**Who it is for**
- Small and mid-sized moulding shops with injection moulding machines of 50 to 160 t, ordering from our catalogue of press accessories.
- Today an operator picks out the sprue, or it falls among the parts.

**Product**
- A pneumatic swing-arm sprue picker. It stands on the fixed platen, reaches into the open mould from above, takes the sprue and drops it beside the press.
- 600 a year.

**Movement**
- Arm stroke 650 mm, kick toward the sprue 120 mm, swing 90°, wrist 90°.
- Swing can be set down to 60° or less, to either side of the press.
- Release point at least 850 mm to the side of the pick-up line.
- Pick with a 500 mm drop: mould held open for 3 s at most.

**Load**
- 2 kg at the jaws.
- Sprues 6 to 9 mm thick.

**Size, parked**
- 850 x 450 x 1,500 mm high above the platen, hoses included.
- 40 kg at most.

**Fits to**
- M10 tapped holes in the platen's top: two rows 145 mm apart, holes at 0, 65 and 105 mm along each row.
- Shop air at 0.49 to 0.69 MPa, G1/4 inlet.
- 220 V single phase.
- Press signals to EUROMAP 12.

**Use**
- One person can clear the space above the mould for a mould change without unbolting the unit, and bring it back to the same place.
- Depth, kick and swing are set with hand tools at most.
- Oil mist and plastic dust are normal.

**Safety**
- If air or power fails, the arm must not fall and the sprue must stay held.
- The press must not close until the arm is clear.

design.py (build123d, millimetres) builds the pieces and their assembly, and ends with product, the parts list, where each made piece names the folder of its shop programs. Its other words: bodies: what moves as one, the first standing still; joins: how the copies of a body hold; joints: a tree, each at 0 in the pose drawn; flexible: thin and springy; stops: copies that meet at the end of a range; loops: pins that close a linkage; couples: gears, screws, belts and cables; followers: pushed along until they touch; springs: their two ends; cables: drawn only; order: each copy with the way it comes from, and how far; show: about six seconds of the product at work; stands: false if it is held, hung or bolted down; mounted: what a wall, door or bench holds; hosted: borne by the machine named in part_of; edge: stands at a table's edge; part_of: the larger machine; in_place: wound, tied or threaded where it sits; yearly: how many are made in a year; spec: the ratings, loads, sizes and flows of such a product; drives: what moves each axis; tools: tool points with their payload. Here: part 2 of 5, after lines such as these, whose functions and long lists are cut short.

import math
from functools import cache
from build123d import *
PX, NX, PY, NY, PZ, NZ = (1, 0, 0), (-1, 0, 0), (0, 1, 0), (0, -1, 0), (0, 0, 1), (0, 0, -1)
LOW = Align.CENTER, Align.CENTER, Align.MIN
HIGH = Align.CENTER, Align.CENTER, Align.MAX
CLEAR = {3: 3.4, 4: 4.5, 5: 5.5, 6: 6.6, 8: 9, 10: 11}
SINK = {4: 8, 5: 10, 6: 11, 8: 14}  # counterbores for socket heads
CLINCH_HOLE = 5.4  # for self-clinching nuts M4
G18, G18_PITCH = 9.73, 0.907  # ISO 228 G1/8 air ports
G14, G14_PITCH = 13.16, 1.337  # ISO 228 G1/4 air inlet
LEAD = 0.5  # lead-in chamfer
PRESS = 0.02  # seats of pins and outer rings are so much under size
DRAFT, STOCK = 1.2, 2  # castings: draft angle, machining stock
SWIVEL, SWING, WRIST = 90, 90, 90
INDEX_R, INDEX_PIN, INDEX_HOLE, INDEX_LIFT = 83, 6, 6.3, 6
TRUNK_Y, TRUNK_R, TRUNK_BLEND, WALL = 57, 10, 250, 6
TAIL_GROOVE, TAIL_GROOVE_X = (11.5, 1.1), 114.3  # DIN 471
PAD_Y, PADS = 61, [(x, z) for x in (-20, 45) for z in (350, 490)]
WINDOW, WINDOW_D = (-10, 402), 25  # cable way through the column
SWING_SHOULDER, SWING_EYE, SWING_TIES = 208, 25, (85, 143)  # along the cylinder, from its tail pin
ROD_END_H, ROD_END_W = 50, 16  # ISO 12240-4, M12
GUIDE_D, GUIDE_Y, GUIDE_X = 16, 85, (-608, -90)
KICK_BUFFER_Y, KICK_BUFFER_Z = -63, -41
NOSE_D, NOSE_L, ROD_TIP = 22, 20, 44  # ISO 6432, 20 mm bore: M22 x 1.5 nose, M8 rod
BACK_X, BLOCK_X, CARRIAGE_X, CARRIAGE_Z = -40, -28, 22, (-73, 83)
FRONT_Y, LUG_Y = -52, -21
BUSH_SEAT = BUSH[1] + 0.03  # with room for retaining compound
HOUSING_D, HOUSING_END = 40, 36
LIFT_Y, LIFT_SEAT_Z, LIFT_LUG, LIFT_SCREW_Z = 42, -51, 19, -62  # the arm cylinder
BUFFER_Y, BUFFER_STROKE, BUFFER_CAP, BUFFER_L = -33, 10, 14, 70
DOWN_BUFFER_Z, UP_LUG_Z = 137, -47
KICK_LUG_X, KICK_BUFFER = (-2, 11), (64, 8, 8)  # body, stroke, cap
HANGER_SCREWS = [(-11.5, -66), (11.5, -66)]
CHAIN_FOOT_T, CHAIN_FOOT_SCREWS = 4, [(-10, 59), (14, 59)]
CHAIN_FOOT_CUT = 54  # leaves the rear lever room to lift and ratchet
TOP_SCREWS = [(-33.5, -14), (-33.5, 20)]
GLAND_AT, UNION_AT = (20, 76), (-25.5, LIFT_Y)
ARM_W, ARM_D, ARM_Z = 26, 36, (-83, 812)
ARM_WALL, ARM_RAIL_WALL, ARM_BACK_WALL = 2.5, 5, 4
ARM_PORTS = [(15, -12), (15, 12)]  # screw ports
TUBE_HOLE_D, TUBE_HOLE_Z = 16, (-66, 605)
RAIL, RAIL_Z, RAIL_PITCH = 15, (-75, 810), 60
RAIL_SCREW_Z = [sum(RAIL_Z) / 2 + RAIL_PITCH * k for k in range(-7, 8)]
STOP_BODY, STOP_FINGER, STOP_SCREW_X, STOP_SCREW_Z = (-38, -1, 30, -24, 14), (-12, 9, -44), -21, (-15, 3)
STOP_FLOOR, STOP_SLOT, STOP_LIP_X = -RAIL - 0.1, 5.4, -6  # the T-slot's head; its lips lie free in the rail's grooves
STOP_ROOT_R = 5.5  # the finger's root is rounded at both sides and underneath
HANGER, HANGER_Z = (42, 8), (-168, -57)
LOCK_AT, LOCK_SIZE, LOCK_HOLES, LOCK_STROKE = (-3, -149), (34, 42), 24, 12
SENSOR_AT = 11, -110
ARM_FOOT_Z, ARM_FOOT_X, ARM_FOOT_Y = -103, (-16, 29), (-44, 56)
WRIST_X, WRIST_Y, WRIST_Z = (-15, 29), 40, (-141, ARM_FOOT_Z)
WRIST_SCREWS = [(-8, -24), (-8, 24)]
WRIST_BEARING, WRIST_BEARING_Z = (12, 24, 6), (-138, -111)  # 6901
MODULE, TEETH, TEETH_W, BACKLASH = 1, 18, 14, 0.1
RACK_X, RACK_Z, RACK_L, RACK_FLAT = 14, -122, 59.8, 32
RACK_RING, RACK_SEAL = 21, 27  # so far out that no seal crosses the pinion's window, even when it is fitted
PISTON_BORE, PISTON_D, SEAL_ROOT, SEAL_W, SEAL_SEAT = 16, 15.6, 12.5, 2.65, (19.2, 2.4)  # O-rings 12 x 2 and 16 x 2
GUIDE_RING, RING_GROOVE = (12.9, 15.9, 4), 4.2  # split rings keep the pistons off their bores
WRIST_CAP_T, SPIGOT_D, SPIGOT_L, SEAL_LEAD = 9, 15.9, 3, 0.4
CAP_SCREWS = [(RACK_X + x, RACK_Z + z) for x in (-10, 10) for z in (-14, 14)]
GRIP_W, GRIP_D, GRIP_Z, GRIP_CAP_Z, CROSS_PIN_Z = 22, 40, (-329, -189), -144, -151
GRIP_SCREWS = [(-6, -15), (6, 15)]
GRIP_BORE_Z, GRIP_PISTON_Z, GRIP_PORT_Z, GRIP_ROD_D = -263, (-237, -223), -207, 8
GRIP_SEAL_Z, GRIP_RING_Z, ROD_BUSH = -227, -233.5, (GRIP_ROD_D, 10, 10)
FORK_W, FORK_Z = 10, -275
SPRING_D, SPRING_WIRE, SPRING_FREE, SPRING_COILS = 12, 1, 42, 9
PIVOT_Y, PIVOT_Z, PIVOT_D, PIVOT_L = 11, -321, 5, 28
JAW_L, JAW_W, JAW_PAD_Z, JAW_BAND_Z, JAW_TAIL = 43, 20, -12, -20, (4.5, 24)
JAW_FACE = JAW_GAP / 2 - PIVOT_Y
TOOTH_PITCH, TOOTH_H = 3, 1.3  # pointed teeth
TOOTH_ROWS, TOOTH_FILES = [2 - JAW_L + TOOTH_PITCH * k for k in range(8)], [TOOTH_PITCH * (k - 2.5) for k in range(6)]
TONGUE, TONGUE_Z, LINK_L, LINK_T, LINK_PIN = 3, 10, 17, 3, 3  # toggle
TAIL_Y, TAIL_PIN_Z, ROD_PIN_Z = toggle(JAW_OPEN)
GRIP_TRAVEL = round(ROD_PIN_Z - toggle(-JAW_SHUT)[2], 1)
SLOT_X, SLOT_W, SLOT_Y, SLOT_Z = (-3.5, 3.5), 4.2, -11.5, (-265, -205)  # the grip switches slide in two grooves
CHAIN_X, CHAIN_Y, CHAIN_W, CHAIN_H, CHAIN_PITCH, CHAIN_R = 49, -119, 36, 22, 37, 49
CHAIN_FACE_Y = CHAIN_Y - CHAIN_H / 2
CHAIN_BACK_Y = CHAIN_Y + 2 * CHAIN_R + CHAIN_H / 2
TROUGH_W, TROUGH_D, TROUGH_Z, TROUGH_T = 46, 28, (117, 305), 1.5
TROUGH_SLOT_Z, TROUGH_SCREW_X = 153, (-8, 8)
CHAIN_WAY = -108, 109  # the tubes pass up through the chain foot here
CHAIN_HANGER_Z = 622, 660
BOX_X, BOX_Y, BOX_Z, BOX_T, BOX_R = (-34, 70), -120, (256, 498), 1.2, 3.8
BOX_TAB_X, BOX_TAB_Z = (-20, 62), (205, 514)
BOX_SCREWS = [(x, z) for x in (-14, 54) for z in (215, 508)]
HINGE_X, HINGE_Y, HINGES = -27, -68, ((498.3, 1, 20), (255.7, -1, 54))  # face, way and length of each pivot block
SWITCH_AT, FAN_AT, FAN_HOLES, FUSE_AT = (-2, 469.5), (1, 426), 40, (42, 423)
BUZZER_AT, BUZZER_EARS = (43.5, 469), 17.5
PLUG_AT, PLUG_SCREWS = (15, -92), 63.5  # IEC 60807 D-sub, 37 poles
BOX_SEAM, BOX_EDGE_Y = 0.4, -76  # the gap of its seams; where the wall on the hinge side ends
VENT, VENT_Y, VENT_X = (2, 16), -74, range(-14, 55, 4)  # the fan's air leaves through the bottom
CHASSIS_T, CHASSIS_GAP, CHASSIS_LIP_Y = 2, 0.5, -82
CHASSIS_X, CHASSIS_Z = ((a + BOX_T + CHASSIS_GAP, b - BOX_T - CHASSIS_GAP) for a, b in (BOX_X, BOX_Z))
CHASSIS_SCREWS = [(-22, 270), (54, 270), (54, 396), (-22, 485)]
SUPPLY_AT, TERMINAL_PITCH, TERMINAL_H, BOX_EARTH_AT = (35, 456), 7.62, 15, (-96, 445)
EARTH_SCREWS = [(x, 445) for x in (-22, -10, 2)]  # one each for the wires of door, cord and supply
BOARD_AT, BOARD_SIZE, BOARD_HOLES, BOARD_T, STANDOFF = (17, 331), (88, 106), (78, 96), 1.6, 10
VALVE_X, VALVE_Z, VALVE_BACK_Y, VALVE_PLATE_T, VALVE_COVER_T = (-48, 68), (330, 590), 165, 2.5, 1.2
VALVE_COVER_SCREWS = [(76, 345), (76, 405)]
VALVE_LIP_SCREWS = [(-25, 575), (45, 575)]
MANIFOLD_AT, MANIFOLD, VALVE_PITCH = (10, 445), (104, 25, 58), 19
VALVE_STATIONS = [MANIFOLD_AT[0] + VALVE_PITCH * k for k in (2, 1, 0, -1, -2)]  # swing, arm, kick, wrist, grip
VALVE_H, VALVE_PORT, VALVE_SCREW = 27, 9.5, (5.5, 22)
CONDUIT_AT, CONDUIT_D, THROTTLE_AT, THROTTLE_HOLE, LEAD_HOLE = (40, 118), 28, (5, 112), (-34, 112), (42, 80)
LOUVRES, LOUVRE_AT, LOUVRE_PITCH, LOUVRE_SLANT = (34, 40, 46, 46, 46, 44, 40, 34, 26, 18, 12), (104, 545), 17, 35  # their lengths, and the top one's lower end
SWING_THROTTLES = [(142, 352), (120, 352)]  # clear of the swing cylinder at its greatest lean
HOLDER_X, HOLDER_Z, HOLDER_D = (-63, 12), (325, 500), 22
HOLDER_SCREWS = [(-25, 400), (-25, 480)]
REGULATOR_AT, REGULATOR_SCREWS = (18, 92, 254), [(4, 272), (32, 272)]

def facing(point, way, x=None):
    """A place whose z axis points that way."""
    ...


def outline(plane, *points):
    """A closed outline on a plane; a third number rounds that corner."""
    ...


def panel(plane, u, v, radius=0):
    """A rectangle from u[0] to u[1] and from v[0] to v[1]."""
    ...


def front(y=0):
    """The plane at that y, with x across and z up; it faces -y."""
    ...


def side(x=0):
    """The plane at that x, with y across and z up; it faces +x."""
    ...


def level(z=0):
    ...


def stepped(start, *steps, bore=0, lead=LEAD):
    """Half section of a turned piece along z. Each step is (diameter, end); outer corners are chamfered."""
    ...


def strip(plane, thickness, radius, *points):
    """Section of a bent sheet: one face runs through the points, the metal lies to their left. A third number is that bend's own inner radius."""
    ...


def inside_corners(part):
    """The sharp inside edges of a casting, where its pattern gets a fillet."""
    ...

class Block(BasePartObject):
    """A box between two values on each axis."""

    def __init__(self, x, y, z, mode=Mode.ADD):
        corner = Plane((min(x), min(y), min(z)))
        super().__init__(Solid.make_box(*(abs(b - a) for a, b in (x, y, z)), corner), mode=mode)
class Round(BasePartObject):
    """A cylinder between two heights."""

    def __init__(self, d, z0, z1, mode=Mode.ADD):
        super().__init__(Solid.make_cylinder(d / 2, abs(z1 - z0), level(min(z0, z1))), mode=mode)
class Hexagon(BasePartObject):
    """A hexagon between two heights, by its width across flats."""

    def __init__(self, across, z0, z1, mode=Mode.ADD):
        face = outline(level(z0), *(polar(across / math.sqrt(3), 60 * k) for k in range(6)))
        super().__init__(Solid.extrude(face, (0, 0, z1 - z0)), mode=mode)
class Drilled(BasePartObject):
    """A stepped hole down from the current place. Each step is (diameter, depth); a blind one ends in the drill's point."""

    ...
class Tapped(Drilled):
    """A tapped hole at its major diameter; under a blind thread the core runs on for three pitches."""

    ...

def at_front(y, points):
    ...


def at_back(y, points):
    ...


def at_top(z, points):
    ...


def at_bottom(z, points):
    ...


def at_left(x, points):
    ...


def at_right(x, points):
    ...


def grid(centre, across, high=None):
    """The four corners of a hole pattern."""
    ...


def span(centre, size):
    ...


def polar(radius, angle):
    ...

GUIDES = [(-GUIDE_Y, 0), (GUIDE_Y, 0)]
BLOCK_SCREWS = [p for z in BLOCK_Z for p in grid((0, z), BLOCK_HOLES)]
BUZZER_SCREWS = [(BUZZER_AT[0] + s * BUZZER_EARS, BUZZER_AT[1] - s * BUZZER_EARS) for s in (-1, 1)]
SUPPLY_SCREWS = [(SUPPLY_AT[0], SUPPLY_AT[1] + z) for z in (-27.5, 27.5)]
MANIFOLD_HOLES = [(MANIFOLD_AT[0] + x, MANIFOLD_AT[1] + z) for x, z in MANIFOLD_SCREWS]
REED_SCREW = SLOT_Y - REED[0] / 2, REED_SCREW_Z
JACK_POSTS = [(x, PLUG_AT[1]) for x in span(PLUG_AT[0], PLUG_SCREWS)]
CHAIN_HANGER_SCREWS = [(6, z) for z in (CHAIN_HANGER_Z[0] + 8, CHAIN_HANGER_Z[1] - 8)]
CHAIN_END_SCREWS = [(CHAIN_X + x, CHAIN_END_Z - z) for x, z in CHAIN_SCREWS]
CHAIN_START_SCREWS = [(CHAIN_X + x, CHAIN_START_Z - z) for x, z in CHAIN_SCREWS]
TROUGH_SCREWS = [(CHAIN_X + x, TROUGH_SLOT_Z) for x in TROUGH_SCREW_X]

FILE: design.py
# ---------------------------------------------------------------- carriage
@cache
def carriage_body():
    """The carriage as moulded; the flask parts at its back."""
    x, (z0, z1) = BACK_X - STOCK, (CARRIAGE_Z[0] - STOCK - 1, CARRIAGE_Z[1] + STOCK + 1)
    y = FRONT_Y - STOCK - 1
    wall = [(y, z1, 3), (y, KICK_BUFFER_Z + 12, 4), (KICK_BUFFER_Y - 12, KICK_BUFFER_Z + 12, 8), (KICK_BUFFER_Y - 12, KICK_BUFFER_Z - 12, 8), (y, KICK_BUFFER_Z - 12, 4), (y, z0, 3),
            (LUG_Y, z0, 3), (LUG_Y, UP_LUG_Z + STOCK + 1, 3), (FRONT_Y + 8, UP_LUG_Z + STOCK + 1, 3), (FRONT_Y + 8, z1 - 20, 3), (LUG_Y, z1 - 20, 3), (LUG_Y, z1, 3)]
    with BuildPart() as carriage:
        extrude(panel(side(x), (y + 4, 30), (z0 + 0.5, z1 - 0.5), 4), BLOCK_X + STOCK - x, taper=DRAFT)
        extrude(outline(side(x), *wall), CARRIAGE_X - x, taper=DRAFT)
        extrude(panel(side(x), span(LIFT_Y, 2 * LIFT_LUG), (z0, LIFT_SEAT_Z + STOCK + 1), 4), LIFT_LUG - x, taper=DRAFT)
        extrude(panel(side(x), (22, GUIDE_Y), (-15, 15), 4), 25, taper=DRAFT)
        extrude(panel(side(x), (-GUIDE_Y, FRONT_Y + 4), (-7, 7), 3), CARRIAGE_X - 3 - x, taper=DRAFT)
        with BuildSketch(side(x)):
            with Locations(GUIDES):
                Circle(HOUSING_D / 2 + 0.5)
        extrude(amount=HOUSING_END - x, taper=DRAFT)
        fillet(inside_corners(carriage.part), 3)
    return carriage.part


@cache
def make_carriage():
    z0, z1 = CARRIAGE_Z
    with BuildPart() as carriage:
        add(carriage_body())
        Block((BACK_X, 60), (-150, 150), CARRIAGE_Z, mode=Mode.INTERSECT)
        Block((BLOCK_X, BLOCK_X + 5), span(0, 37), (z0, z1), mode=Mode.SUBTRACT)  # seat of the guide blocks
        Block((-50, 50), (FRONT_Y - 10, FRONT_Y), (22, z1), mode=Mode.SUBTRACT)  # seat of the chain foot
        for x in ((-60, KICK_LUG_X[0]), (KICK_LUG_X[1], 50)):  # the front face, leaving the absorber's lug
            extrude(panel(front(FRONT_Y), x, (z0 - 20, -24), 8.5), 40, mode=Mode.SUBTRACT)
        Block((-50, 50), (-90, FRONT_Y), (z0, KICK_BUFFER_Z - 13), mode=Mode.SUBTRACT)
        Block((-16, 30), (LIFT_Y - 22, LIFT_Y + 22), (LIFT_SEAT_Z, LIFT_SEAT_Z + 6), mode=Mode.SUBTRACT)
        extrude(panel(side(BACK_X), (30.3, LIFT_Y + 32), (LIFT_SEAT_Z, LIFT_SEAT_Z + 24), 8.5), 30, mode=Mode.SUBTRACT)
        extrude(panel(side(-12), (BUFFER_Y - 13.5, BUFFER_Y + 20), (UP_LUG_Z, UP_LUG_Z + 12), 5.2), 40, mode=Mode.SUBTRACT)  # seat of the absorber's nut
        with Locations(at_left(BACK_X, GUIDES)):
            Drilled((BUSH_SEAT, 90), lead=LEAD)
        with Locations(at_left(BACK_X, [(0, 0)])):
            Tapped(8, 16, through=True)
        with Locations(at_left(BACK_X, BLOCK_SCREWS)):
            Drilled((SINK[4], 4.5), (CLEAR[4], 16))
        with Locations(at_right(KICK_LUG_X[1], [(KICK_BUFFER_Y, KICK_BUFFER_Z)])):
            Tapped(12, KICK_LUG_X[1] - KICK_LUG_X[0], through=True)
        with Locations(facing((0, LIFT_Y, z0), NZ)):
            Tapped(NOSE_D, LIFT_SEAT_Z - z0, through=True, pitch=1.5)
        with Locations(at_right(LIFT_LUG, [(LIFT_Y, LIFT_SCREW_Z)])):
            Tapped(6, LIFT_LUG, through=True)  # locks the cylinder with its ports turned outward
        with Locations(facing((0, BUFFER_Y, z0), NZ)):
            Drilled((17, 5), (12, UP_LUG_Z - z0))
        with Locations((0, BUFFER_Y, z1)):
            Tapped(12, 28, through=True)
        with Locations(at_top(z1, TOP_SCREWS) + at_front(FRONT_Y, HANGER_SCREWS)):
            Tapped(5, 10)
        with Locations(at_front(FRONT_Y, CHAIN_FOOT_SCREWS)):
            Tapped(5, 10, through=True)
    return carriage.part


@cache
def make_conduit_plate():
    with BuildPart() as plate:
        x, y = GLAND_AT
        extrude(outline(level(), (BACK_X, -22, 3), (BLOCK_X + 2, -22, 3), (BLOCK_X + 2, 23, 4), (x + 4, 23, 6), (x + 24, y - 20, 20), (x + 24, y + 24, 20), (x - 24, y + 24, 20), (BACK_X, 60, 20)), 3)
        with Locations(at_top(3, TOP_SCREWS)):
            Drilled((CLEAR[5], 3))
        for point, d in ((GLAND_AT, 32.5), ((0, LIFT_Y), 28), (UNION_AT, 12.5)):
            with Locations((*point, 3)):
                Drilled((d, 3))
    return plate.part


@cache
def make_lock_hanger():
    w, t = HANGER
    with BuildPart() as hanger:
        extrude(panel(front(FRONT_Y), span(0, w), HANGER_Z, 3), t)
        with Locations(at_front(FRONT_Y - t, HANGER_SCREWS)):
            Drilled((CLEAR[5], t))
        with Locations(at_front(FRONT_Y - t, grid(LOCK_AT, LOCK_HOLES))):
            Tapped(4, t, through=True)
        with Locations(at_front(FRONT_Y - t, [LOCK_AT])):
            Drilled((10.5, t), lead=LEAD)
        with Locations(at_front(FRONT_Y - t, [SENSOR_AT])):
            Tapped(12, t, through=True)  # M12 x 1
    return hanger.part


@cache
def make_chain_foot():
    t, x0, x1 = CHAIN_FOOT_T, -18, CHAIN_X + 19
    with BuildPart() as foot:
        extrude(strip(side(x0), t, t, (FRONT_Y, 25), (FRONT_Y, 76), (CHAIN_FACE_Y + t, 120), (CHAIN_FACE_Y + t, TROUGH_SLOT_Z + 9)), x1 - x0)
        Block((22, x1), (-70, 0), (0, CHAIN_FOOT_CUT), mode=Mode.SUBTRACT)
        extrude(outline(front(0), (x1 + 1, 40), (x1 + 1, 72), (x1, 72), (x1, CHAIN_FOOT_CUT, 17), (30, CHAIN_FOOT_CUT), (30, 40)), 70, mode=Mode.SUBTRACT)
        slope = Plane(origin=(0, FRONT_Y, 76), x_dir=PX, z_dir=Vector(0, -44, CHAIN_FACE_Y + t - FRONT_Y))
        long = math.hypot(44, CHAIN_FACE_Y + t - FRONT_Y)
        extrude(outline(slope, (x0 - 1, 20), (x0, 20), (x0, long - 16, 36), (x1 - 38, long - 16, 4), (x1 - 38, long + 60), (x0 - 1, long + 60)), 60, both=True, mode=Mode.SUBTRACT)
        with Locations(facing((CHAIN_X, *CHAIN_WAY), -slope.z_dir)):
            Round(18, -2 * t, 2 * t, mode=Mode.SUBTRACT)
        with Locations(at_front(FRONT_Y - t, CHAIN_FOOT_SCREWS)):
            Drilled((CLEAR[5], t))
        with Locations(at_front(CHAIN_FACE_Y, TROUGH_SCREWS)):
            Drilled((CLEAR[4], t))
    return foot.part


@cache
def make_chain_trough():
    (x0, x1), y, (z0, z1) = span(CHAIN_X, TROUGH_W), CHAIN_FACE_Y - TROUGH_T, TROUGH_Z
    with BuildPart() as trough:
        extrude(strip(level(z0), TROUGH_T, TROUGH_T, (x0, y + TROUGH_D), (x0, y), (x1, y), (x1, y + TROUGH_D)), z1 - z0)
        with BuildSketch(front(y + TROUGH_T)):
            with Locations([(CHAIN_X, z) for z in (TROUGH_SLOT_Z, *(p[1] for p in CHAIN_START_SCREWS))]):
                SlotOverall(28, CLEAR[4])
        extrude(amount=TROUGH_T, mode=Mode.SUBTRACT)
    return trough.part


@cache
def make_chain_hanger():
    t, (z0, z1) = 2, CHAIN_HANGER_Z
    with BuildPart() as hanger:
        extrude(strip(level(z0), t, t, (ARM_W, 15), (ARM_W, CHAIN_BACK_Y), (CHAIN_X + 18, CHAIN_BACK_Y)), z1 - z0)
        with Locations(at_right(ARM_W + t, CHAIN_HANGER_SCREWS) + at_back(CHAIN_BACK_Y + t, CHAIN_END_SCREWS)):
            Drilled((CLEAR[4], t))
    return hanger.part


# ---------------------------------------------------------------- arm
def arm_section(z):
    with BuildSketch(level(z)) as section:
        add(panel(Plane.XY, (0, ARM_W), span(0, ARM_D), 3))
        add(panel(Plane.XY, (ARM_RAIL_WALL, ARM_W - ARM_BACK_WALL), span(0, ARM_D - 2 * ARM_WALL), 1.5), mode=Mode.SUBTRACT)
        with Locations(ARM_PORTS):
            Circle(4.8)
            Circle(2.1, mode=Mode.SUBTRACT)
        fillet([v for v in section.vertices() if abs(abs(v.Y) - ARM_D / 2 + ARM_WALL) < 0.01 and abs(v.X - ARM_PORTS[0][0]) < 4], 0.8)
    return section.sketch


@cache
def make_arm_profile():
    z0, z1 = ARM_Z
    with BuildPart() as arm:
        extrude(arm_section(z0), z1 - z0)
        with Locations(at_left(0, [(0, z) for z in RAIL_SCREW_Z])):
            Tapped(4, ARM_RAIL_WALL, through=True)
        with Locations(at_right(ARM_W, [(0, z) for z in TUBE_HOLE_Z])):
            Drilled((TUBE_HOLE_D, ARM_BACK_WALL))
        with Locations(at_right(ARM_W, CHAIN_HANGER_SCREWS)):
            Tapped(4, ARM_BACK_WALL, through=True)
        with Locations(at_bottom(z0, ARM_PORTS) + at_top(z1, ARM_PORTS)):
            Drilled((5, 18))  # the screw ports, tapped M5
    return arm.part


@cache
def make_arm_cap():
    with BuildPart() as cap:
        extrude(panel(level(), (0, ARM_W), span(0, ARM_D), 3), 3)
        with Locations(at_top(3, ARM_PORTS)):
            Drilled((CLEAR[5], 3))
    return cap.part


@cache
def make_stroke_stop():
    """A slit clamp on the rail's head; z = 0 is the face that meets the shock absorber."""
    x0, x1, w, z0, z1 = STOP_BODY
    with BuildPart() as stop:
        extrude(panel(level(z0), (x0, x1), span(0, w), 2), z1 - z0)
        extrude(outline(level(-STOP_ROOT_R), (x0 + 12, 2 - w / 2), (x0 + 12, -w / 2), (STOP_FINGER[0], -w / 2, STOP_ROOT_R), (STOP_FINGER[0] + 3, STOP_FINGER[2], 7), (STOP_FINGER[1], STOP_FINGER[2], 8), (STOP_FINGER[1], -22, 3), (x1, -22, STOP_ROOT_R), (x1, 2 - w / 2)), z1 + STOP_ROOT_R)
        extrude(panel(side(x0), (STOP_FINGER[2] - 10, -w / 2), (z0, 0), STOP_ROOT_R), STOP_FINGER[1] - x0, mode=Mode.SUBTRACT)
        Block((STOP_LIP_X, x1), span(0, RAIL + 1), (z0, z1), mode=Mode.SUBTRACT)
        Block((STOP_FLOOR, x1), span(0, RAIL - 3.6), (z0, z1), mode=Mode.SUBTRACT)
        Block((STOP_FLOOR, STOP_FLOOR + STOP_SLOT), span(0, RAIL + 0.04), (z0, z1), mode=Mode.SUBTRACT)
        Block((x0 + 4, -RAIL), span(0, 2), (z0, z1), mode=Mode.SUBTRACT)
        with Locations(at_front(-w / 2, [(STOP_SCREW_X, z) for z in STOP_SCREW_Z])):
            Drilled((CLEAR[6], w / 2), (6, w))
    return stop.part


@cache
def make_arm_foot():
    """Joins arm, cylinder rod and wrist; its spigot centres the wrist and keeps the upper bearing."""
    z0, z1 = ARM_FOOT_Z, ARM_Z[0]
    with BuildPart() as foot:
        extrude(panel(level(z0), ARM_FOOT_X, ARM_FOOT_Y, 4), z1 - z0)
        revolve(stepped(WRIST_BEARING_Z[1] + WRIST_BEARING[2] + 0.1, (WRIST_BEARING[1] - 0.07, z0), bore=20, lead=0))
        with Locations(at_bottom(z0, ARM_PORTS)):
            Drilled((SINK[5], 6), (CLEAR[5], z1 - z0))
        with Locations(at_bottom(z0, WRIST_SCREWS)):
            Tapped(5, 12)
        with Locations((0, LIFT_Y, z1)):
            Tapped(8, z1 - z0, through=True)
    return foot.part


# ---------------------------------------------------------------- wrist: a rack piston turns a pinion
@cache
def make_wrist_block():
    z0, z1 = WRIST_Z
    with BuildPart() as block:
        Block(WRIST_X, span(0, 2 * WRIST_Y), WRIST_Z)
        with Locations((0, 0, z1)):
            _, d, w = WRIST_BEARING  # the lower bearing slides freely down to its press seat
            Drilled((d + 0.03, z1 - WRIST_BEARING_Z[0] - w), (d - PRESS, z1 - WRIST_BEARING_Z[0]), (20, z1 - z0), lead=LEAD)
        with Locations(at_front(-WRIST_Y, [(RACK_X, RACK_Z)]) + at_back(WRIST_Y, [(RACK_X, RACK_Z)])):
            Drilled(SEAL_SEAT)
            with Locations((0, 0, -SEAL_SEAT[1])):
                Drilled((PISTON_BORE, WRIST_Y), lead=SEAL_LEAD)
        with Locations(at_front(-WRIST_Y, CAP_SCREWS) + at_back(WRIST_Y, CAP_SCREWS)):
            Tapped(4, 9)
        with Locations(at_bottom(z0, WRIST_SCREWS)):
            Drilled((SINK[5], 8), (CLEAR[5], z1 - z0))
    return block.part


@cache
def make_wrist_cap():
    """About the rack's axis, with the block's face at y = 0; its spigot stops the rack."""
    with BuildPart() as cap:
        extrude(panel(front(WRIST_CAP_T), [x - RACK_X for x in WRIST_X], [z - RACK_Z for z in WRIST_Z], 1), WRIST_CAP_T)
        with Locations(facing((0, 0, 0), NY)):
            Cylinder(SPIGOT_D / 2, SPIGOT_L, align=LOW)
        chamfer(cap.edges().group_by(Axis.Y)[0], LEAD)
        with Locations(at_back(WRIST_CAP_T, [(x - RACK_X, z - RACK_Z) for x, z in CAP_SCREWS])):
            Drilled((SINK[4], 4.5), (CLEAR[4], WRIST_CAP_T))
        with Locations(facing((WRIST_X[1] - RACK_X, WRIST_CAP_T / 2, 0), PX)):
            Drilled((5, 6), (4.2, WRIST_X[1] - RACK_X + 2), point=True)  # M5 air port
        with Locations(facing((0, -SPIGOT_L, 0), NY)):
            Drilled((4, SPIGOT_L + WRIST_CAP_T / 2))
    return cap.part


def piston_grooves(seal_z, ring_z):
    """Sections of the grooves for an O-ring and a guide ring."""
    return [panel(Plane.XZ, (root / 2, PISTON_BORE), span(z, w)) for root, w, z in ((SEAL_ROOT, SEAL_W, seal_z), (GUIDE_RING[0], RING_GROOVE, ring_z))]


@cache
def make_wrist_rack():
    """Along z, teeth toward -x."""
    half, pitch_line = RACK_L / 2, MODULE * TEETH / 2 - RACK_X
    slant = math.tan(math.radians(20))
    with BuildPart() as rack:
        revolve(stepped(-half, (PISTON_D, half)))
        for s in (-1, 1):
            revolve(piston_grooves(s * RACK_SEAL, s * RACK_RING), mode=Mode.SUBTRACT)
        Block((-PISTON_BORE, pitch_line - MODULE), span(0, 20), span(0, RACK_FLAT), mode=Mode.SUBTRACT)
        for k in range(-4, 5):
            z, w = k * math.pi * MODULE, math.pi * MODULE / 4 + BACKLASH / 2
            gap = outline(front(), (pitch_line - 1.1 * MODULE, z - w - 1.1 * MODULE * slant), (pitch_line + 1.25 * MODULE, z - w + 1.25 * MODULE * slant), (pitch_line + 1.25 * MODULE, z + w - 1.25 * MODULE * slant), (pitch_line - 1.1 * MODULE, z + w + 1.1 * MODULE * slant))
            extrude(gap, 10, both=True, mode=Mode.SUBTRACT)
    return rack.part


def pinion_teeth(z):
    """Involute teeth, 20 degrees; one points along x."""
    pitch_r = MODULE * TEETH / 2
    base, tip, root = pitch_r * math.cos(math.radians(20)), pitch_r + MODULE, pitch_r - 1.25 * MODULE

    def half_angle(r):
        a = math.acos(base / max(r, base))
        return math.degrees((math.pi * MODULE / 2 - BACKLASH) / (2 * pitch_r) + math.tan(math.radians(20)) - math.radians(20) - math.tan(a) + a)

    radii = [base + (tip - base) * k / 3 for k in range(4)]
    with BuildSketch(level(z)) as teeth:
        with BuildLine():
            for k in range(TEETH):
                a, step = k * 360 / TEETH, 360 / TEETH
                for s in (-1, 1):
                    Line(polar(root, a + s * half_angle(root)), polar(base, a + s * half_angle(base)))
                    Spline(*(polar(r, a + s * half_angle(r)) for r in radii))
                ThreePointArc(polar(tip, a - half_angle(tip)), polar(tip, a), polar(tip, a + half_angle(tip)))
                ThreePointArc(polar(root, a + half_angle(root)), polar(root, a + step / 2), polar(root, a + step - half_angle(root)))
        make_face()
    return teeth.sketch


@cache
def make_wrist_pinion():
    d, _, w = WRIST_BEARING
    low, high = WRIST_BEARING_Z
    with BuildPart() as pinion:
        revolve(stepped(CROSS_PIN_Z - 6, (d - 0.02, low - 1), (d + 0.01, low + w), (15, high), (d + 0.01, high + w - 0.5)))
        extrude(pinion_teeth(RACK_Z - TEETH_W / 2), TEETH_W, dir=PZ)
        with Locations(facing((*polar(d, WRIST / 2), CROSS_PIN_Z), (*polar(1, WRIST / 2), 0))):
            Drilled((4 - PRESS, 2 * d))
    return pinion.part


# ---------------------------------------------------------------- gripper
@cache
def make_gripper_cap():
    z0 = GRIP_Z[1]
    with BuildPart() as cap:
        extrude(panel(level(z0), span(0, GRIP_W), span(0, GRIP_D), 2), GRIP_CAP_Z - z0)
        with Locations((0, 0, z0)):
            Cylinder(SPIGOT_D / 2, SPIGOT_L, align=HIGH)
        chamfer(cap.edges().group_by(Axis.Z)[0], LEAD)
        with Locations((0, 0, GRIP_CAP_Z)):
            Drilled((WRIST_BEARING[0], 15), lead=LEAD)
        with Locations(at_top(GRIP_CAP_Z, GRIP_SCREWS)):
            Drilled((SINK[4], 8), (CLEAR[4], GRIP_CAP_Z - z0))
        with Locations(at_right(GRIP_W / 2, [(0, CROSS_PIN_Z)])):
            Drilled((4, GRIP_W))
    return cap.part


@cache
def make_gripper_body():
    z0, z1 = GRIP_Z
    with BuildPart() as body:
        d = GRIP_D / 2
        extrude(outline(side(-GRIP_W / 2), (-d, z1), (-d, z0, 9), (d, z0, 9), (d, z1)), GRIP_W)
        extrude(outline(front(), (-FORK_W / 2, z0 - 1), (FORK_W / 2, z0 - 1), (FORK_W / 2, FORK_Z, 4.5), (-FORK_W / 2, FORK_Z, 4.5)), GRIP_D, both=True, mode=Mode.SUBTRACT)
        with Locations((0, 0, z1)):
            Drilled(SEAL_SEAT, (SPRING_D + 1, z1 - GRIP_BORE_Z), (ROD_BUSH[1], z1 - GRIP_BORE_Z + ROD_BUSH[2] + 0.5), (GRIP_ROD_D + 0.5, z1 - FORK_Z + 4))
        with Locations((0, 0, z1 - SEAL_SEAT[1])):  # the bore's floor stops the piston short of the toggle's dead centre
            Drilled((PISTON_BORE, z1 - SEAL_SEAT[1] - GRIP_PISTON_Z[0] + GRIP_TRAVEL), lead=SEAL_LEAD)
        with Locations(at_top(z1, GRIP_SCREWS)):
            Tapped(4, 10)
        with Locations(at_back(d, [(0, GRIP_PORT_Z)])):
            Drilled((5, 6), (4.2, d))  # M5 air port
        with Locations(at_back(d, [(0, GRIP_BORE_Z + 8)])):
            Drilled((2.5, d))  # vent of the spring room
        with BuildSketch(front(SLOT_Y)):
            with Locations([(x, sum(SLOT_Z) / 2) for x in SLOT_X]):
                SlotOverall(SLOT_Z[1] - SLOT_Z[0], SLOT_W, rotation=90)
        extrude(amount=d, mode=Mode.SUBTRACT)
        with Locations(at_left(-GRIP_W / 2, [REED_SCREW]) + at_right(GRIP_W / 2, [REED_SCREW])):
            Tapped(3, GRIP_W / 2 - SLOT_X[1], through=True)  # set screws of the switches
        with Locations(at_right(GRIP_W / 2, [(y, PIVOT_Z) for y in (-PIVOT_Y, PIVOT_Y)])):
            Drilled((PIVOT_D - PRESS, GRIP_W))
        with Locations(at_right(GRIP_W / 2, [(0, ROD_PIN_Z)])):
            Drilled((4, GRIP_W))  # way in for the toggle pin
    return body.part


@cache
def make_gripper_piston():
    z0, z1 = GRIP_PISTON_Z
    with BuildPart() as piston:
        revolve(stepped(ROD_PIN_Z - 4, (GRIP_ROD_D - 0.04, z0), (PISTON_D, z1), (7.9, GRIP_Z[1] - SPIGOT_L)))
        revolve(piston_grooves(GRIP_SEAL_Z, GRIP_RING_Z), mode=Mode.SUBTRACT)
        for s in (-1, 1):
            Block((s * TONGUE / 2, s * 6), (-6, 6), (ROD_PIN_Z - 5, ROD_PIN_Z + 5), mode=Mode.SUBTRACT)
        with Locations(at_right(TONGUE / 2, [(0, ROD_PIN_Z)])):
            Drilled((LINK_PIN - PRESS, TONGUE))
    return piston.part


@cache
def jaw_body(stock=0.0):
    """About its pivot; the gripping face stands upright, toward -y. As cast it has ridges, and cheeks and tongue keep stock."""
    (ty, tz), face, pad = JAW_TAIL, JAW_FACE, JAW_PAD_Z
    with BuildPart() as jaw:
        shape = outline(side(-JAW_W / 2), (face, -JAW_L), (face + 5.5, -JAW_L, 2), (face + 11, pad, 6), (7, -4, 6), (ty + 4, tz + 4, 3.8), (ty - 4, tz + 4, 3.8), (-6.5, 3, 6), (-6.5, pad + 4, 4), (face, pad))
        extrude(shape, JAW_W)
        for s in (-1, 1):
            Block((s * (FORK_W / 2 - 0.1 + stock), s * JAW_W), (-20, 20), (pad + stock, 40), mode=Mode.SUBTRACT)
            Block((s * (TONGUE / 2 + stock), s * JAW_W), (-20, 20), (TONGUE_Z + stock, 40), mode=Mode.SUBTRACT)
        for z in TOOTH_ROWS:
            extrude(outline(side(), (face, z - TOOTH_H), (face + TOOTH_H, z), (face, z + TOOTH_H)), JAW_W, both=True, mode=Mode.SUBTRACT)
        with Locations(facing((0, face + 10.5, JAW_BAND_Z), PX)):  # a shallow groove across its back
            Cylinder(1.5, JAW_W, mode=Mode.SUBTRACT)
    return jaw.part


@cache
def make_jaw():
    with BuildPart() as jaw:
        add(jaw_body())
        for x in TOOTH_FILES:  # grooves across the ridges leave points that bite both ways
            extrude(outline(level(-JAW_L), (x - TOOTH_H, JAW_FACE), (x, JAW_FACE + TOOTH_H), (x + TOOTH_H, JAW_FACE)), JAW_L, mode=Mode.SUBTRACT)
        with Locations(at_right(FORK_W / 2, [(0, 0)])):
            Drilled((PIVOT_D + 0.03, FORK_W))
        with Locations(at_right(FORK_W / 2, [JAW_TAIL])):
            Drilled((LINK_PIN - PRESS, FORK_W))
    return jaw.part


@cache
def make_toggle_link():
    with BuildPart() as link:
        with BuildSketch():
            with Locations((LINK_L / 2, 0)):
                SlotCenterToCenter(LINK_L, 7.5)
        extrude(amount=LINK_T)
        with Locations(at_top(LINK_T, [(0, 0), (LINK_L, 0)])):
            Drilled((LINK_PIN + 0.03, LINK_T))
    return link.part


@cache
def make_gripper_spring():
    with BuildPart() as spring:
        revolve(panel(Plane.XZ, (SPRING_D / 2 - SPRING_WIRE, SPRING_D / 2), (0, GRIP_PISTON_Z[0] - GRIP_BORE_Z)))
    return spring.part


# ---------------------------------------------------------------- control box and valve cover
def d_sub(plane, grow=0.0):
    """The shell of a 37-pole D-sub."""
    w, h = 28 + grow, 4.2 + grow
    return outline(plane, (-w, -h, 2), (w, -h, 2), (w - 1.4, h, 2), (1.4 - w, h, 2))


def mitre(corner, along, out):
    """What is cut from the end of the door's top or bottom bend, so that it fills the corner."""
    sections = []
    for angle in range(0, 91, 15):
        c, s = polar(1, angle)
        radial = Vector(NY) * c + out * s
        sections.append(panel(Plane(corner, x_dir=radial, z_dir=radial.cross(along)), (BOX_R - 1, BOX_R + 2 * BOX_T), (BOX_R * s - BOX_SEAM, 2 * BOX_R)))
    return sections

@cache
def make_control_box():
    """A deep door. Its hinge side stops short of the column, so that it can swing, and laps the chassis plate's lip."""
    (x0, x1), (z0, z1), y, t = BOX_X, BOX_Z, BOX_Y, BOX_T
    bend, wall, inset = BOX_R + t, -TRUNK_Y, t + BOX_SEAM
    corners = [((x - i * bend, y + bend, z - k * bend), Vector(i, 0, 0), Vector(0, 0, k)) for i, x in zip((-1, 1), BOX_X) for k, z in zip((-1, 1), BOX_Z)]
    with BuildPart() as lid:  # face, top, bottom and the two tabs
        extrude(strip(side(x0 + inset), t, BOX_R, (wall - t, BOX_TAB_Z[1]), (wall - t, z1, t), (y, z1), (y, z0), (wall - t, z0, t), (wall - t, BOX_TAB_Z[0])), x1 - x0 - 2 * inset)
        for edge, way, tab in ((x0, 1, BOX_TAB_X[0]), (x1, -1, BOX_TAB_X[1])):
            Block((edge, edge + way * (bend + BOX_SEAM)), (y, y + bend), (z0 + bend, z1 - bend), mode=Mode.SUBTRACT)
            Block((edge, tab), (wall - 2 * t - 0.5, wall), BOX_TAB_Z, mode=Mode.SUBTRACT)
        for corner, across, up in corners:
            loft(mitre(corner, across, up), mode=Mode.SUBTRACT)
    with BuildPart() as box:
        extrude(strip(level(z0 + bend + BOX_SEAM), t, BOX_R, (x0, BOX_EDGE_Y), (x0, y), (x1, y), (x1, wall - 0.5)), z1 - z0 - 2 * (bend + BOX_SEAM))
        for x, end in (((x0, x0 + t), BOX_EDGE_Y), ((x1 - t, x1), wall - 0.5)):
            Block(x, (y + bend + 0.5, end), BOX_Z)
        add(lid.part)
        with BuildSketch(level(z0)):
            with Locations([(x, VENT_Y) for x in VENT_X]):
                SlotOverall(VENT[1], VENT[0], rotation=90)
        extrude(amount=t, mode=Mode.SUBTRACT)
        with Locations(at_left(x0, [BOX_EARTH_AT])):
            Drilled((CLEAR[4], t))  # earth stud
        with BuildSketch(front(y + t)):
            with Locations(FAN_AT):  # grille: three rings on four spokes
                for r in (7.5, 14.5, 21.5):
                    for a in range(4):
                        gap = math.degrees(2.6 / r)
                        SlotArc(Edge.make_circle(r, start_angle=45 + 90 * a + gap, end_angle=135 + 90 * a - gap), 3.2)
                Circle(2.8)
            with Locations(SWITCH_AT):
                Rectangle(22, 28.5)
            with Locations(grid(FAN_AT, FAN_HOLES) + BUZZER_SCREWS):
                Circle(CLEAR[3] / 2)
            with Locations(BUZZER_AT):
                Circle(5)
            with Locations(FUSE_AT):
                Circle(6.25)
        extrude(amount=t, mode=Mode.SUBTRACT)
        extrude(d_sub(Plane((*PLUG_AT, z0)), 0.4), t, mode=Mode.SUBTRACT)
        with Locations(at_bottom(z0, JACK_POSTS)):
            Drilled((CLEAR[3], t))
        with Locations(at_bottom(z0, [(HINGE_X, HINGE_Y)]) + at_top(z1, [(HINGE_X, HINGE_Y)])):
            Drilled((4.3, t))
        with Locations(at_front(wall - t, BOX_SCREWS)):
            Drilled((CLEAR[5], t))
    return box.part


@cache
def make_chassis_plate():
    """It fills the back of the box, and its lip shuts the hinge side."""
    (x0, x1), (z0, z1), y = CHASSIS_X, CHASSIS_Z, -TRUNK_Y - CHASSIS_T
    with BuildPart() as plate:
        extrude(strip(level(z0), CHASSIS_T, CHASSIS_T, (x1, -TRUNK_Y), (x0, -TRUNK_Y), (x0, CHASSIS_LIP_Y)), z1 - z0)
        with Locations(at_front(y, CHASSIS_SCREWS + EARTH_SCREWS)):
            Drilled((CLEAR[4], CHASSIS_T))
        with Locations(at_front(y, [WINDOW])):
            Drilled((WINDOW_D, CHASSIS_T))
        with Locations(at_front(y, grid(BOARD_AT, *BOARD_HOLES))):
            Drilled((4.2, CHASSIS_T))  # clinch standoffs
        with Locations(at_back(-TRUNK_Y, SUPPLY_SCREWS)):
            Drilled((CLEAR[3], CHASSIS_T), lead=1.7)
    return plate.part


@cache
def make_control_board():
    with BuildPart() as board:
        extrude(panel(level(), span(0, BOARD_SIZE[0]), span(0, BOARD_SIZE[1])), BOARD_T)
        with Locations(at_top(BOARD_T, grid((0, 0), *BOARD_HOLES))):
            Drilled((3.2, BOARD_T))
    return board.part


@cache
def make_valve_plate():
    t, c, (z0, z1) = VALVE_PLATE_T, VALVE_COVER_T, VALVE_Z
    x0, x1, back = VALVE_X[0] + c, VALVE_X[1] - c, VALVE_BACK_Y - c
    with BuildPart() as plate:
        extrude(strip(side(x0 + 2 * t), t, t, (back, z1 - 24), (back, z1), (PAD_Y, z1), (PAD_Y, z0)), x1 - x0 - 4 * t)
        Block((x0 + 0.3, x1 - 0.3), (PAD_Y + 3 * t, back - 3 * t), (z1 - t, z1))
        extrude(strip(level(z0), t, t, (x0, PAD_Y + 24), (x0, PAD_Y), (x1, PAD_Y), (x1, PAD_Y + 24)), VALVE_COVER_SCREWS[1][1] + 9 - z0)
        with Locations(at_back(PAD_Y + t, PADS)):
            Drilled((CLEAR[6], t))
        with Locations(at_back(PAD_Y + t, [WINDOW])):
            Drilled((WINDOW_D, t))
        with Locations(at_back(PAD_Y + t, MANIFOLD_HOLES) + at_left(x0, VALVE_COVER_SCREWS) + at_right(x1, VALVE_COVER_SCREWS) + at_back(back, VALVE_LIP_SCREWS)):
            Drilled((CLINCH_HOLE, t))
        for point, d in ((CONDUIT_AT, 32.5), (THROTTLE_AT, 12.5), (THROTTLE_HOLE, 10), (LEAD_HOLE, 16)):
            with Locations((*point, z1)):
                Drilled((d, t))
    return plate.part


@cache
def make_valve_cover():
    (x0, x1), (z0, z1), t, y = VALVE_X, VALVE_Z, VALVE_COVER_T, VALVE_BACK_Y
    with BuildPart() as cover:
        extrude(strip(level(z0 - 25), t, BOX_R, (x1, PAD_Y), (x1, y), (x0, y), (x0, PAD_Y)), z1 - z0 + 25)
        extrude(outline(side(), (PAD_Y + 30, z0 - 25), (y + 1, z0 - 25), (y + 1, z0 + 10), (y - 22, z0 + 10)), 100, both=True, mode=Mode.SUBTRACT)
        with BuildSketch(side(x1 - t)):  # louvres, as plain slots
            for k, long in enumerate(LOUVRES):
                u, v = polar(long / 2, LOUVRE_SLANT)
                with Locations((LOUVRE_AT[0] + u, LOUVRE_AT[1] + v - LOUVRE_PITCH * k)):
                    SlotOverall(long, 4.5, rotation=LOUVRE_SLANT)
        extrude(amount=t, mode=Mode.SUBTRACT)
        with Locations(at_left(x0, VALVE_COVER_SCREWS) + at_right(x1, VALVE_COVER_SCREWS) + at_back(y, VALVE_LIP_SCREWS + HOLDER_SCREWS)):
            Drilled((CLEAR[4], t))
        with Locations(at_right(x1, SWING_THROTTLES)):
            Drilled((12.5, t))
    return cover.part


@cache
def make_pendant_holder():
    (x0, x1), (z0, z1), t, y = HOLDER_X, HOLDER_Z, VALVE_COVER_T, VALVE_BACK_Y
    with BuildPart() as holder:
        extrude(strip(level(z0), t, t, (x0 + 14, y + HOLDER_D), (x0, y + HOLDER_D), (x0, y), (x1, y), (x1, y + HOLDER_D), (x1 - 14, y + HOLDER_D)), z1 - z0)
        extrude(strip(side(x0 + 20), t, t, (y, z0 + 5), (y, z0 - 5), (y + HOLDER_D, z0 - 5)), x1 - x0 - 40)
        with Locations(at_back(y + t, HOLDER_SCREWS)):
            Drilled((CLEAR[4], t))
    return holder.part


# ---------------------------------------------------------------- standard fasteners
SOCKET_HEAD = {3: (5.5, 3, 2.5), 4: (7, 4, 3), 5: (8.5, 5, 4), 6: (10, 6, 5), 8: (13, 8, 6), 10: (16, 10, 8)}  # diameter, height, key
BUTTON_HEAD = {3: (5.7, 1.65, 2), 4: (7.6, 2.2, 2.5), 5: (9.5, 2.75, 3), 6: (10.5, 3.3, 4), 8: (14, 4.4, 5), 10: (17.5, 5.5, 6)}
HEXAGON = {3: (5.5, 2.4, 1.8), 4: (7, 3.2, 2.2), 8: (13, 6.8, 4), 10: (16, 8.4, 5), 12: (18, 10.8, 6)}  # across flats, nut, thin nut
WASHER = {4: (4.3, 9, 0.8), 8: (8.4, 16, 1.6), 10: (10.5, 20, 2), 12: (13, 24, 2.5)}
SPRING_WASHER, LUG_T = (4.1, 7.6, 0.9), 0.8  # DIN 127 B, drawn flat; an earth terminal's tongue


@cache
def make_screw(standard, d, length):
    """ISO 4762 socket head, ISO 7380 button head, ISO 10642 countersunk or ISO 4017 hexagon; the shank points to -z."""
    tip = [(0, -length), (0.4 * d, -length), (d / 2, 0.1 * d - length)]
    head, high, key = (SOCKET_HEAD if standard == "ISO4762" else BUTTON_HEAD)[d]
    with BuildPart() as screw:
        if standard == "ISO4762":
            revolve(outline(Plane.XZ, *tip, (d / 2, 0), (head / 2, 0), (head / 2, 0.9 * high), (head / 2 - 0.1 * high, high), (0, high)))
            Hexagon(key, 0.45 * high, high, mode=Mode.SUBTRACT)
        elif standard == "ISO7380":
            revolve(outline(Plane.XZ, *tip, (d / 2, 0), (head / 2, 0), (head / 2, 0.15 * high), (0.4 * head, 0.7 * high, high), (0.21 * head, high), (0, high)))
            Hexagon(key, 0.35 * high, high, mode=Mode.SUBTRACT)
        elif standard == "ISO10642":
            revolve(outline(Plane.XZ, *tip, (d / 2, -0.62 * d), (1.12 * d, 0), (0, 0)))
            Hexagon(key, -0.4 * d, 0, mode=Mode.SUBTRACT)
        else:
            revolve(outline(Plane.XZ, *tip, (d / 2, 0), (0, 0)))
            Hexagon(HEXAGON[d][0], 0, round(0.66 * d, 1) if d < 10 else 6.4)
    return screw.part


@cache
def make_nut(d, across, high):
    with BuildPart() as nut:
        Hexagon(across, 0, high)
        revolve(stepped(0, (1.16 * across, high), bore=d, lead=0), mode=Mode.INTERSECT)
    return nut.part


@cache
def make_set_screw(d, length):
    """Its tip is at z = -length."""
    with BuildPart() as screw:
        revolve(outline(Plane.XZ, (0, -length), (d / 2 - 0.1 * min(d, 6), -length), (d / 2, 0.1 * min(d, 6) - length), (d / 2, 0), (0, 0)))
        Hexagon(d / 2, -0.4 * length, 0, mode=Mode.SUBTRACT)
    return screw.part


@cache
def make_nylon_nut():
    """ISO 7040, M10"""
    across, high, _ = HEXAGON[10]
    with BuildPart() as nut:
        add(make_nut(10, across, high))
        revolve(outline(Plane.XZ, (5, high), (7.5, high), (7.5, high + 1.9), (6.4, high + 3), (5, high + 3)))
    return nut.part


@cache
def make_clinch_nut():
    """M4; it seats on z = 0."""
    with BuildPart() as nut:
        revolve(stepped(-0.9, (CLINCH_HOLE, 0), (7.9, 2), bore=4, lead=0))
    return nut.part


@cache
def make_ring(bore, outside, high):
    """Washers, bearing rings, ball bushes and magnets."""
    with BuildPart() as ring:
        revolve(stepped(0, (outside, high), bore=bore, lead=0.3 * (high > 5)))
    return ring.part


@cache
def make_dowel(d, length):
    with BuildPart() as dowel:
        revolve(stepped(0, (d, length), lead=d / 10))
    return dowel.part


@cache
def make_key(w, h, length):
    """Along z, standing on x = 0."""
    with BuildPart() as key:
        with BuildSketch(side()):
            SlotOverall(length, w, rotation=90)
        extrude(amount=h)
    return key.part


@cache
def make_o_ring(bore, cord):
    with BuildPart() as ring:
        Torus((bore + cord) / 2, cord / 2)
    return ring.part


@cache
def make_split_ring(bore, outside, high):
    """Guide rings and spring washers."""
    with BuildPart() as ring:
        add(make_ring(bore, outside, high))
        Block((0, outside), span(0, 0.6), (0, high), mode=Mode.SUBTRACT)
    return ring.part


@cache
def make_circlip():
    """DIN 471, 12 x 1"""
    r = TAIL_GROOVE[0] / 2
    with BuildPart() as clip:
        with BuildSketch():
            with Locations((0, 0.4)):
                Circle(r + 1.4)
            add(panel(Plane.XY, (-5, 5), (-r - 3.3, -3.5)))
            Circle(r + 3.3, mode=Mode.INTERSECT)
            Circle(r, mode=Mode.SUBTRACT)
            add(panel(Plane.XY, span(0, 3.3), (-2 * r, 0)), mode=Mode.SUBTRACT)
            with Locations((-3.3, -6.5), (3.3, -6.5)):
                Circle(0.85, mode=Mode.SUBTRACT)
        extrude(amount=1)
    return clip.part


@cache
def make_thumb_screw():
    with BuildPart() as screw:
        revolve(stepped(-25, (6, 0), (12, 3), (15, 13), lead=0.8))
    return screw.part


@cache
def make_clamping_lever():
    with BuildPart() as lever:
        revolve(stepped(-40, (8, 0), (13, 6), (18, 26), lead=1))
        for x, z, w, h in ((4, 19, 14, 12), (35, 28.5, 11, 8), (63, 35.5, 10, 6)):
            with BuildSketch(side(x)):
                with Locations((0, z)):
                    RectangleRounded(w, h, 2.5)
        loft(ruled=True)
    return lever.part


@cache
def make_index_body():
    """z = 0 is the end of its thread."""
    with BuildPart() as body:
        Round(12, 0, 31)
        Hexagon(14, 31, 38)
        for d, z0, z1 in ((INDEX_PIN + 0.05, 0, 38), (9.1, 10, 13 + INDEX_LIFT)):
            Round(d, z0, z1, mode=Mode.SUBTRACT)
    return body.part


@cache
def make_index_pin():
    with BuildPart() as pin:
        revolve(stepped(-INDEX_LIFT + 0.5, (INDEX_PIN - 0.03, 10), (9, 13), (INDEX_PIN - 0.03, 50)))
        with Locations(facing((0, 0, 60), PY)):
            Torus(12.5, 1.5)
    return pin.part


# ---------------------------------------------------------------- cylinders and fittings
ROUND_CYLINDER = {20: (21.3, 27, 16, 28, 8, NOSE_D, NOSE_L, 8), 40: (42, 46, 22, 14, 16, 30, 14, 12)}  # barrel, cap, cap length, piston, rod, nose, nose length, rod thread
PORT_DEPTH, BANJO_Z, BANJO_REACH = 6, 13, 22


def cylinder_ports(bore, stroke):
    """The seats of both ports, from the shoulder."""
    _, cap, cap_l, piston, *_ = ROUND_CYLINDER[bore]
    return [(cap / 2 - 1, 0, z) for z in (-cap_l / 2, -1.5 * cap_l - piston - stroke)]


@cache
def make_cylinder(bore, stroke):
    """The shoulder is at z = 0, the rod leaves toward +z, the ports face +x."""
    barrel, cap, cap_l, piston, rod, nose, nose_l, _ = ROUND_CYLINDER[bore]
    end = -2 * cap_l - piston - stroke
    with BuildPart() as body:
        revolve(stepped(end, (cap, end + cap_l), (barrel, -cap_l), (cap, 0), (nose, nose_l), lead=0.8))
        Round(bore, end + cap_l, -cap_l, mode=Mode.SUBTRACT)
        Round(rod + 0.06, -cap_l, nose_l, mode=Mode.SUBTRACT)
        for (x, y, z), way in zip(cylinder_ports(bore, stroke), (-1, 1)):
            Block((x, cap), span(0, cap), span(z, cap_l), mode=Mode.SUBTRACT)
            with Locations(facing((x, y, z), PX)):
                Drilled((G18, PORT_DEPTH))
            with Locations((x - PORT_DEPTH - 0.5, y, z)):
                Round(3, 0, way * (cap_l / 2 + 1), mode=Mode.SUBTRACT)
        if bore == 40:  # pivot eye
            extrude(outline(side(), (-15, end), (-15, end - SWING_EYE - 15, 14.9), (15, end - SWING_EYE - 15, 14.9), (15, end)), 13.5, both=True)
            with Locations(at_right(14, [(0, end - SWING_EYE)])):
                Drilled((12.03, 28))
    return body.part


@cache
def make_cylinder_rod(bore, stroke):
    """Drawn fully in."""
    _, _, cap_l, piston, rod, _, _, thread = ROUND_CYLINDER[bore]
    with BuildPart() as part:
        steps = [(rod, ROD_TIP)] if rod == thread else [(rod, ROD_TIP - 2 * thread), (thread, ROD_TIP)]
        revolve(stepped(-cap_l - piston - stroke, (bore - 0.06, -cap_l - stroke), *steps))
    return part.part


@cache
def make_rod_end():
    """ISO 12240-4; the ball's bore runs along x, the shank points to -z."""
    with BuildPart() as eye:
        with Locations(facing((0, 0, 0), PX)):
            Round(30, -6, 6)
        revolve(outline(Plane.XZ, (0, -ROD_END_H), (8.75, -ROD_END_H), (8.75, -24), (5.5, -12), (0, -12)))
        Hexagon(19, -ROD_END_H, 6.5 - ROD_END_H)
        Sphere(11.15, rotation=(0, 90, 0), mode=Mode.SUBTRACT)
        Round(12, -ROD_END_H, 22 - ROD_END_H, mode=Mode.SUBTRACT)
    return eye.part


@cache
def make_rod_end_ball():
    with BuildPart() as ball:
        Sphere(11.11, rotation=(0, 90, 0))
        Block(span(0, ROD_END_W), (-12, 12), (-12, 12), mode=Mode.INTERSECT)
        with Locations(at_right(12, [(0, 0)])):
            Drilled((12, 24))
    return ball.part


@cache
def make_lock_cylinder():
    """It seats on z = 0; its pin leaves toward -z, its port faces -x."""
    w, long = LOCK_SIZE
    with BuildPart() as body:
        extrude(panel(level(), span(0, w), span(0, w), 4), long)
        revolve(stepped(long, (25, long + 8), lead=2))
        Round(20, 18, 24 + LOCK_STROKE, mode=Mode.SUBTRACT)
        Round(10.06, 0, 18, mode=Mode.SUBTRACT)
        with Locations(at_top(long, grid((0, 0), LOCK_HOLES))):
            Drilled((7.5, 4.5), (CLEAR[4], long))
        with Locations(at_left(-w / 2, [(0, 19)])):
            Drilled((5, 5), (2.5, 9))
    return body.part


@cache
def make_lock_pin():
    with BuildPart() as pin:
        revolve(stepped(-HANGER[1], (10, 18 + LOCK_STROKE), (19.94, 24 + LOCK_STROKE)))
    return pin.part


@cache
def make_flow_control():
    """It seats on z = 0; the tube leaves toward +x."""
    with BuildPart() as valve:
        revolve(stepped(-5, (G18, 5), (14, 21)))
        Hexagon(12, 0, 5)
        with Locations(facing((0, 0, BANJO_Z), PX)):
            Round(11.5, 0, BANJO_REACH - 2)
            Round(10, 0, BANJO_REACH)
            Round(6, 0, BANJO_REACH, mode=Mode.SUBTRACT)
        Round(4, -5, 21, mode=Mode.SUBTRACT)
    return valve.part


@cache
def make_flow_needle():
    with BuildPart() as needle:
        revolve(stepped(BANJO_Z + 3, (4, 21), (10, 24), (4, 29), (9, 34.5)))
    return needle.part


FITTING = {4: (8, 9.5, 11, 18), 6: (13, 11.5, 14, 19), 8: (14, 13.5, 16, 22)}  # by tube: hexagon, body, elbow's height, reach


@cache
def make_fitting(thread, tube, elbow=False):
    """Push-in fitting; it seats on z = 0. An elbow's tube leaves toward +x."""
    across, body, high, reach = FITTING[tube]
    across, stud = max(across, 17 * (thread == G14)), 4 if thread < 6 else 5
    with BuildPart() as fitting:
        Round(thread, -stud, 0)
        Hexagon(across, 0, 4.5)
        if elbow:
            revolve(stepped(4.5, (body - 0.5, high + body / 2 + 0.5), lead=1.5))
        with Locations(facing((0, 0, high), PX) if elbow else Location()):
            Round(body - 1, 0, reach - 2.2)
            Round(body - 2, 0, reach)
            Round(tube, reach - 14, reach, mode=Mode.SUBTRACT)
            Round(tube - 1.5, 0, reach, mode=Mode.SUBTRACT)
        Round(tube - 1.5, -stud, high, mode=Mode.SUBTRACT)
    return fitting.part


@cache
def make_small_flow_control():
    """M5, for 4 mm tube, which leaves toward +x."""
    with BuildPart() as valve:
        add(make_fitting(5, 4, True))
        revolve(stepped(15.5, (7, 18), (3, 21), (5, 24.5)))
    return valve.part


@cache
def make_port_plug():
    with BuildPart() as plug:
        revolve(stepped(-5, (G18, 0), (14, 3)))
        Hexagon(5, -2, 3, mode=Mode.SUBTRACT)
    return plug.part


@cache
def make_bulkhead_union():
    """It seats on z = 0."""
    with BuildPart() as union:
        revolve(stepped(-12, (12, 0), (12, 19), (10, 22), bore=6))
        Hexagon(14, 0, 5)
        Round(6, 0, 5, mode=Mode.SUBTRACT)
    return union.part


@cache
def make_throttle():
    """Panel-mounted flow control; the tube leaves toward -x."""
    with BuildPart() as throttle:
        revolve(stepped(-12, (12, 0), (14, 28), (5, 36), (10, 43)))
        Hexagon(16, 0, 4)
        with Locations(facing((0, 0, 21), NX)):
            Round(11.5, -9, 20)
            Round(6, 0, 20, mode=Mode.SUBTRACT)
        Round(6, -12, 22, mode=Mode.SUBTRACT)
    return throttle.part


@cache
def make_silencer():
    with BuildPart() as silencer:
        revolve(outline(Plane.XZ, (0, -5), (G18 / 2, -5), (G18 / 2, 4), (5.5, 4), (4, 18, 1.5), (0, 18)))
        Hexagon(13, 0, 4)
        Round(5, -5, 12, mode=Mode.SUBTRACT)
    return silencer.part


def valve_screws(x):
    return [(x + s * VALVE_SCREW[0], MANIFOLD_AT[1] + s * VALVE_SCREW[1]) for s in (-1, 1)]


MANIFOLD_Y = PAD_Y + VALVE_PLATE_T, PAD_Y + VALVE_PLATE_T + MANIFOLD[1]
MANIFOLD_FOOT = MANIFOLD_AT[1] - MANIFOLD[2] / 2
MANIFOLD_PORTS = [(x, sum(MANIFOLD_Y) / 2) for x in (-30, 38, 14)]  # two exhausts, supply
MANIFOLD_TOP, MANIFOLD_TAPS = MANIFOLD_FOOT + MANIFOLD[2], [(x, sum(MANIFOLD_Y) / 2) for x in (14, -11)]  # for the drop lock's valve and the pressure switch
LOCK_VALVE, LOCK_PORT_Z = (20, 22, 28), 15  # width, and heights of body and coil
VALVE_TOP = MANIFOLD_Y[1] + VALVE_H


@cache
def make_manifold():
    with BuildPart() as manifold:
        Block(span(MANIFOLD_AT[0], MANIFOLD[0]), MANIFOLD_Y, span(MANIFOLD_AT[1], MANIFOLD[2]))
        with Locations(at_back(MANIFOLD_Y[1], MANIFOLD_HOLES)):
            Drilled((SINK[4], 4.5), (CLEAR[4], MANIFOLD[1]))
        with Locations(at_back(MANIFOLD_Y[1], [p for x in VALVE_STATIONS for p in valve_screws(x)])):
            Drilled((3, 7))
        with Locations(at_bottom(MANIFOLD_FOOT, MANIFOLD_PORTS) + at_top(MANIFOLD_TOP, MANIFOLD_TAPS)):
            Drilled((G18, PORT_DEPTH), (7, MANIFOLD[2] / 2))
        with Locations(facing((0, MANIFOLD_TAPS[0][1], MANIFOLD_AT[1]), PX)):  # supply gallery
            Round(6, *(x for x, _ in MANIFOLD_TAPS), mode=Mode.SUBTRACT)
    return manifold.part


@cache
def make_valve():
    """It seats on z = 0, with a coil at each end."""
    with BuildPart() as valve:
        Block((-9, 9), (-28, 28), (0, VALVE_H))
        for s in (1, -1):
            Block((-8.5, 8.5), (s * 28, s * 42), (2, VALVE_H - 2))
            Block((-8.5, 8.5), (s * 42, s * 66), (1, VALVE_H + 1))
            Block((-8, 8), (s * 45, s * 64), (VALVE_H + 1, VALVE_H + 22))  # plug
        with Locations(at_top(VALVE_H, [(0, -VALVE_PORT), (0, VALVE_PORT)])):
            Drilled((G18, PORT_DEPTH), (5, 12))
        with Locations(at_top(VALVE_H, [(-s * VALVE_SCREW[0], s * VALVE_SCREW[1]) for s in (-1, 1)])):
            Drilled((6, 3), (CLEAR[3], VALVE_H))
    return valve.part


@cache
def make_lock_valve():
    """It seats on z = 0."""
    w, high, coil = LOCK_VALVE
    with BuildPart() as valve:
        Round(G18, -5, 0)
        Hexagon(14, 0, 4)
        extrude(panel(level(4), span(0, w), span(0, w), 2), high)
        extrude(panel(level(4 + high), span(0, w - 2), span(0, w - 2), 4), coil)
        with Locations(at_right(w / 2, [(0, LOCK_PORT_Z)])):
            Drilled((G18, PORT_DEPTH), (4, w / 2))
        Round(4, -5, LOCK_PORT_Z + 3, mode=Mode.SUBTRACT)
        with Locations(at_back(w / 2, [(0, LOCK_PORT_Z + 6)])):
            Drilled((3, 5))  # exhaust
    return valve.part


@cache
def make_pressure_switch():
    """It seats on z = 0."""
    with BuildPart() as switch:
        revolve(stepped(-5, (G18, 6), (14, 32), (8, 38)))
        Hexagon(14, 0, 6)
    return switch.part


@cache
def make_regulator():
    x, y, z = REGULATOR_AT
    with BuildPart() as regulator:
        extrude(panel(level(z - 12), span(x, 40), span(y, 40), 3), 38)
        Block(span(x, 40), (TRUNK_Y, y), (z + 11, z + 26))
        with Locations((x, y, z)):
            for d, z0, z1 in ((26, 26, 36), (30, 36, 66), (36, -20, -12), (33, -68, -20), (20, -74, -68), (8, -84, -74)):  # knob, bowl, drain
                Round(d, z0, z1)
        with Locations(at_left(x - 20, [(y, z)])):
            Drilled((G14, 8), (8, 40))
        with Locations(at_right(x + 20, [(y, z)])):
            Drilled((G14, 8))
        with Locations(at_back(y + 20, [(x, z)])):
            Drilled((G18, 7))
        with Locations(at_back(y + 20, REGULATOR_SCREWS)):
            Drilled((9, 5), (CLEAR[5], y + 20 - TRUNK_Y))
    return regulator.part


@cache
def make_gauge():
    with BuildPart() as gauge:
        revolve(stepped(-6, (G18, 6), (40, 26), lead=1))
        Hexagon(12, 0, 6)
        Round(36, 25, 26, mode=Mode.SUBTRACT)
    return gauge.part


# ---------------------------------------------------------------- guides, absorbers, sensors
RAIL_WAIST, BLOCK_SIZE = (11, 5, 9.5), (34, 61.4, 4.3)  # waist's width and depths; block's width, length and clearance
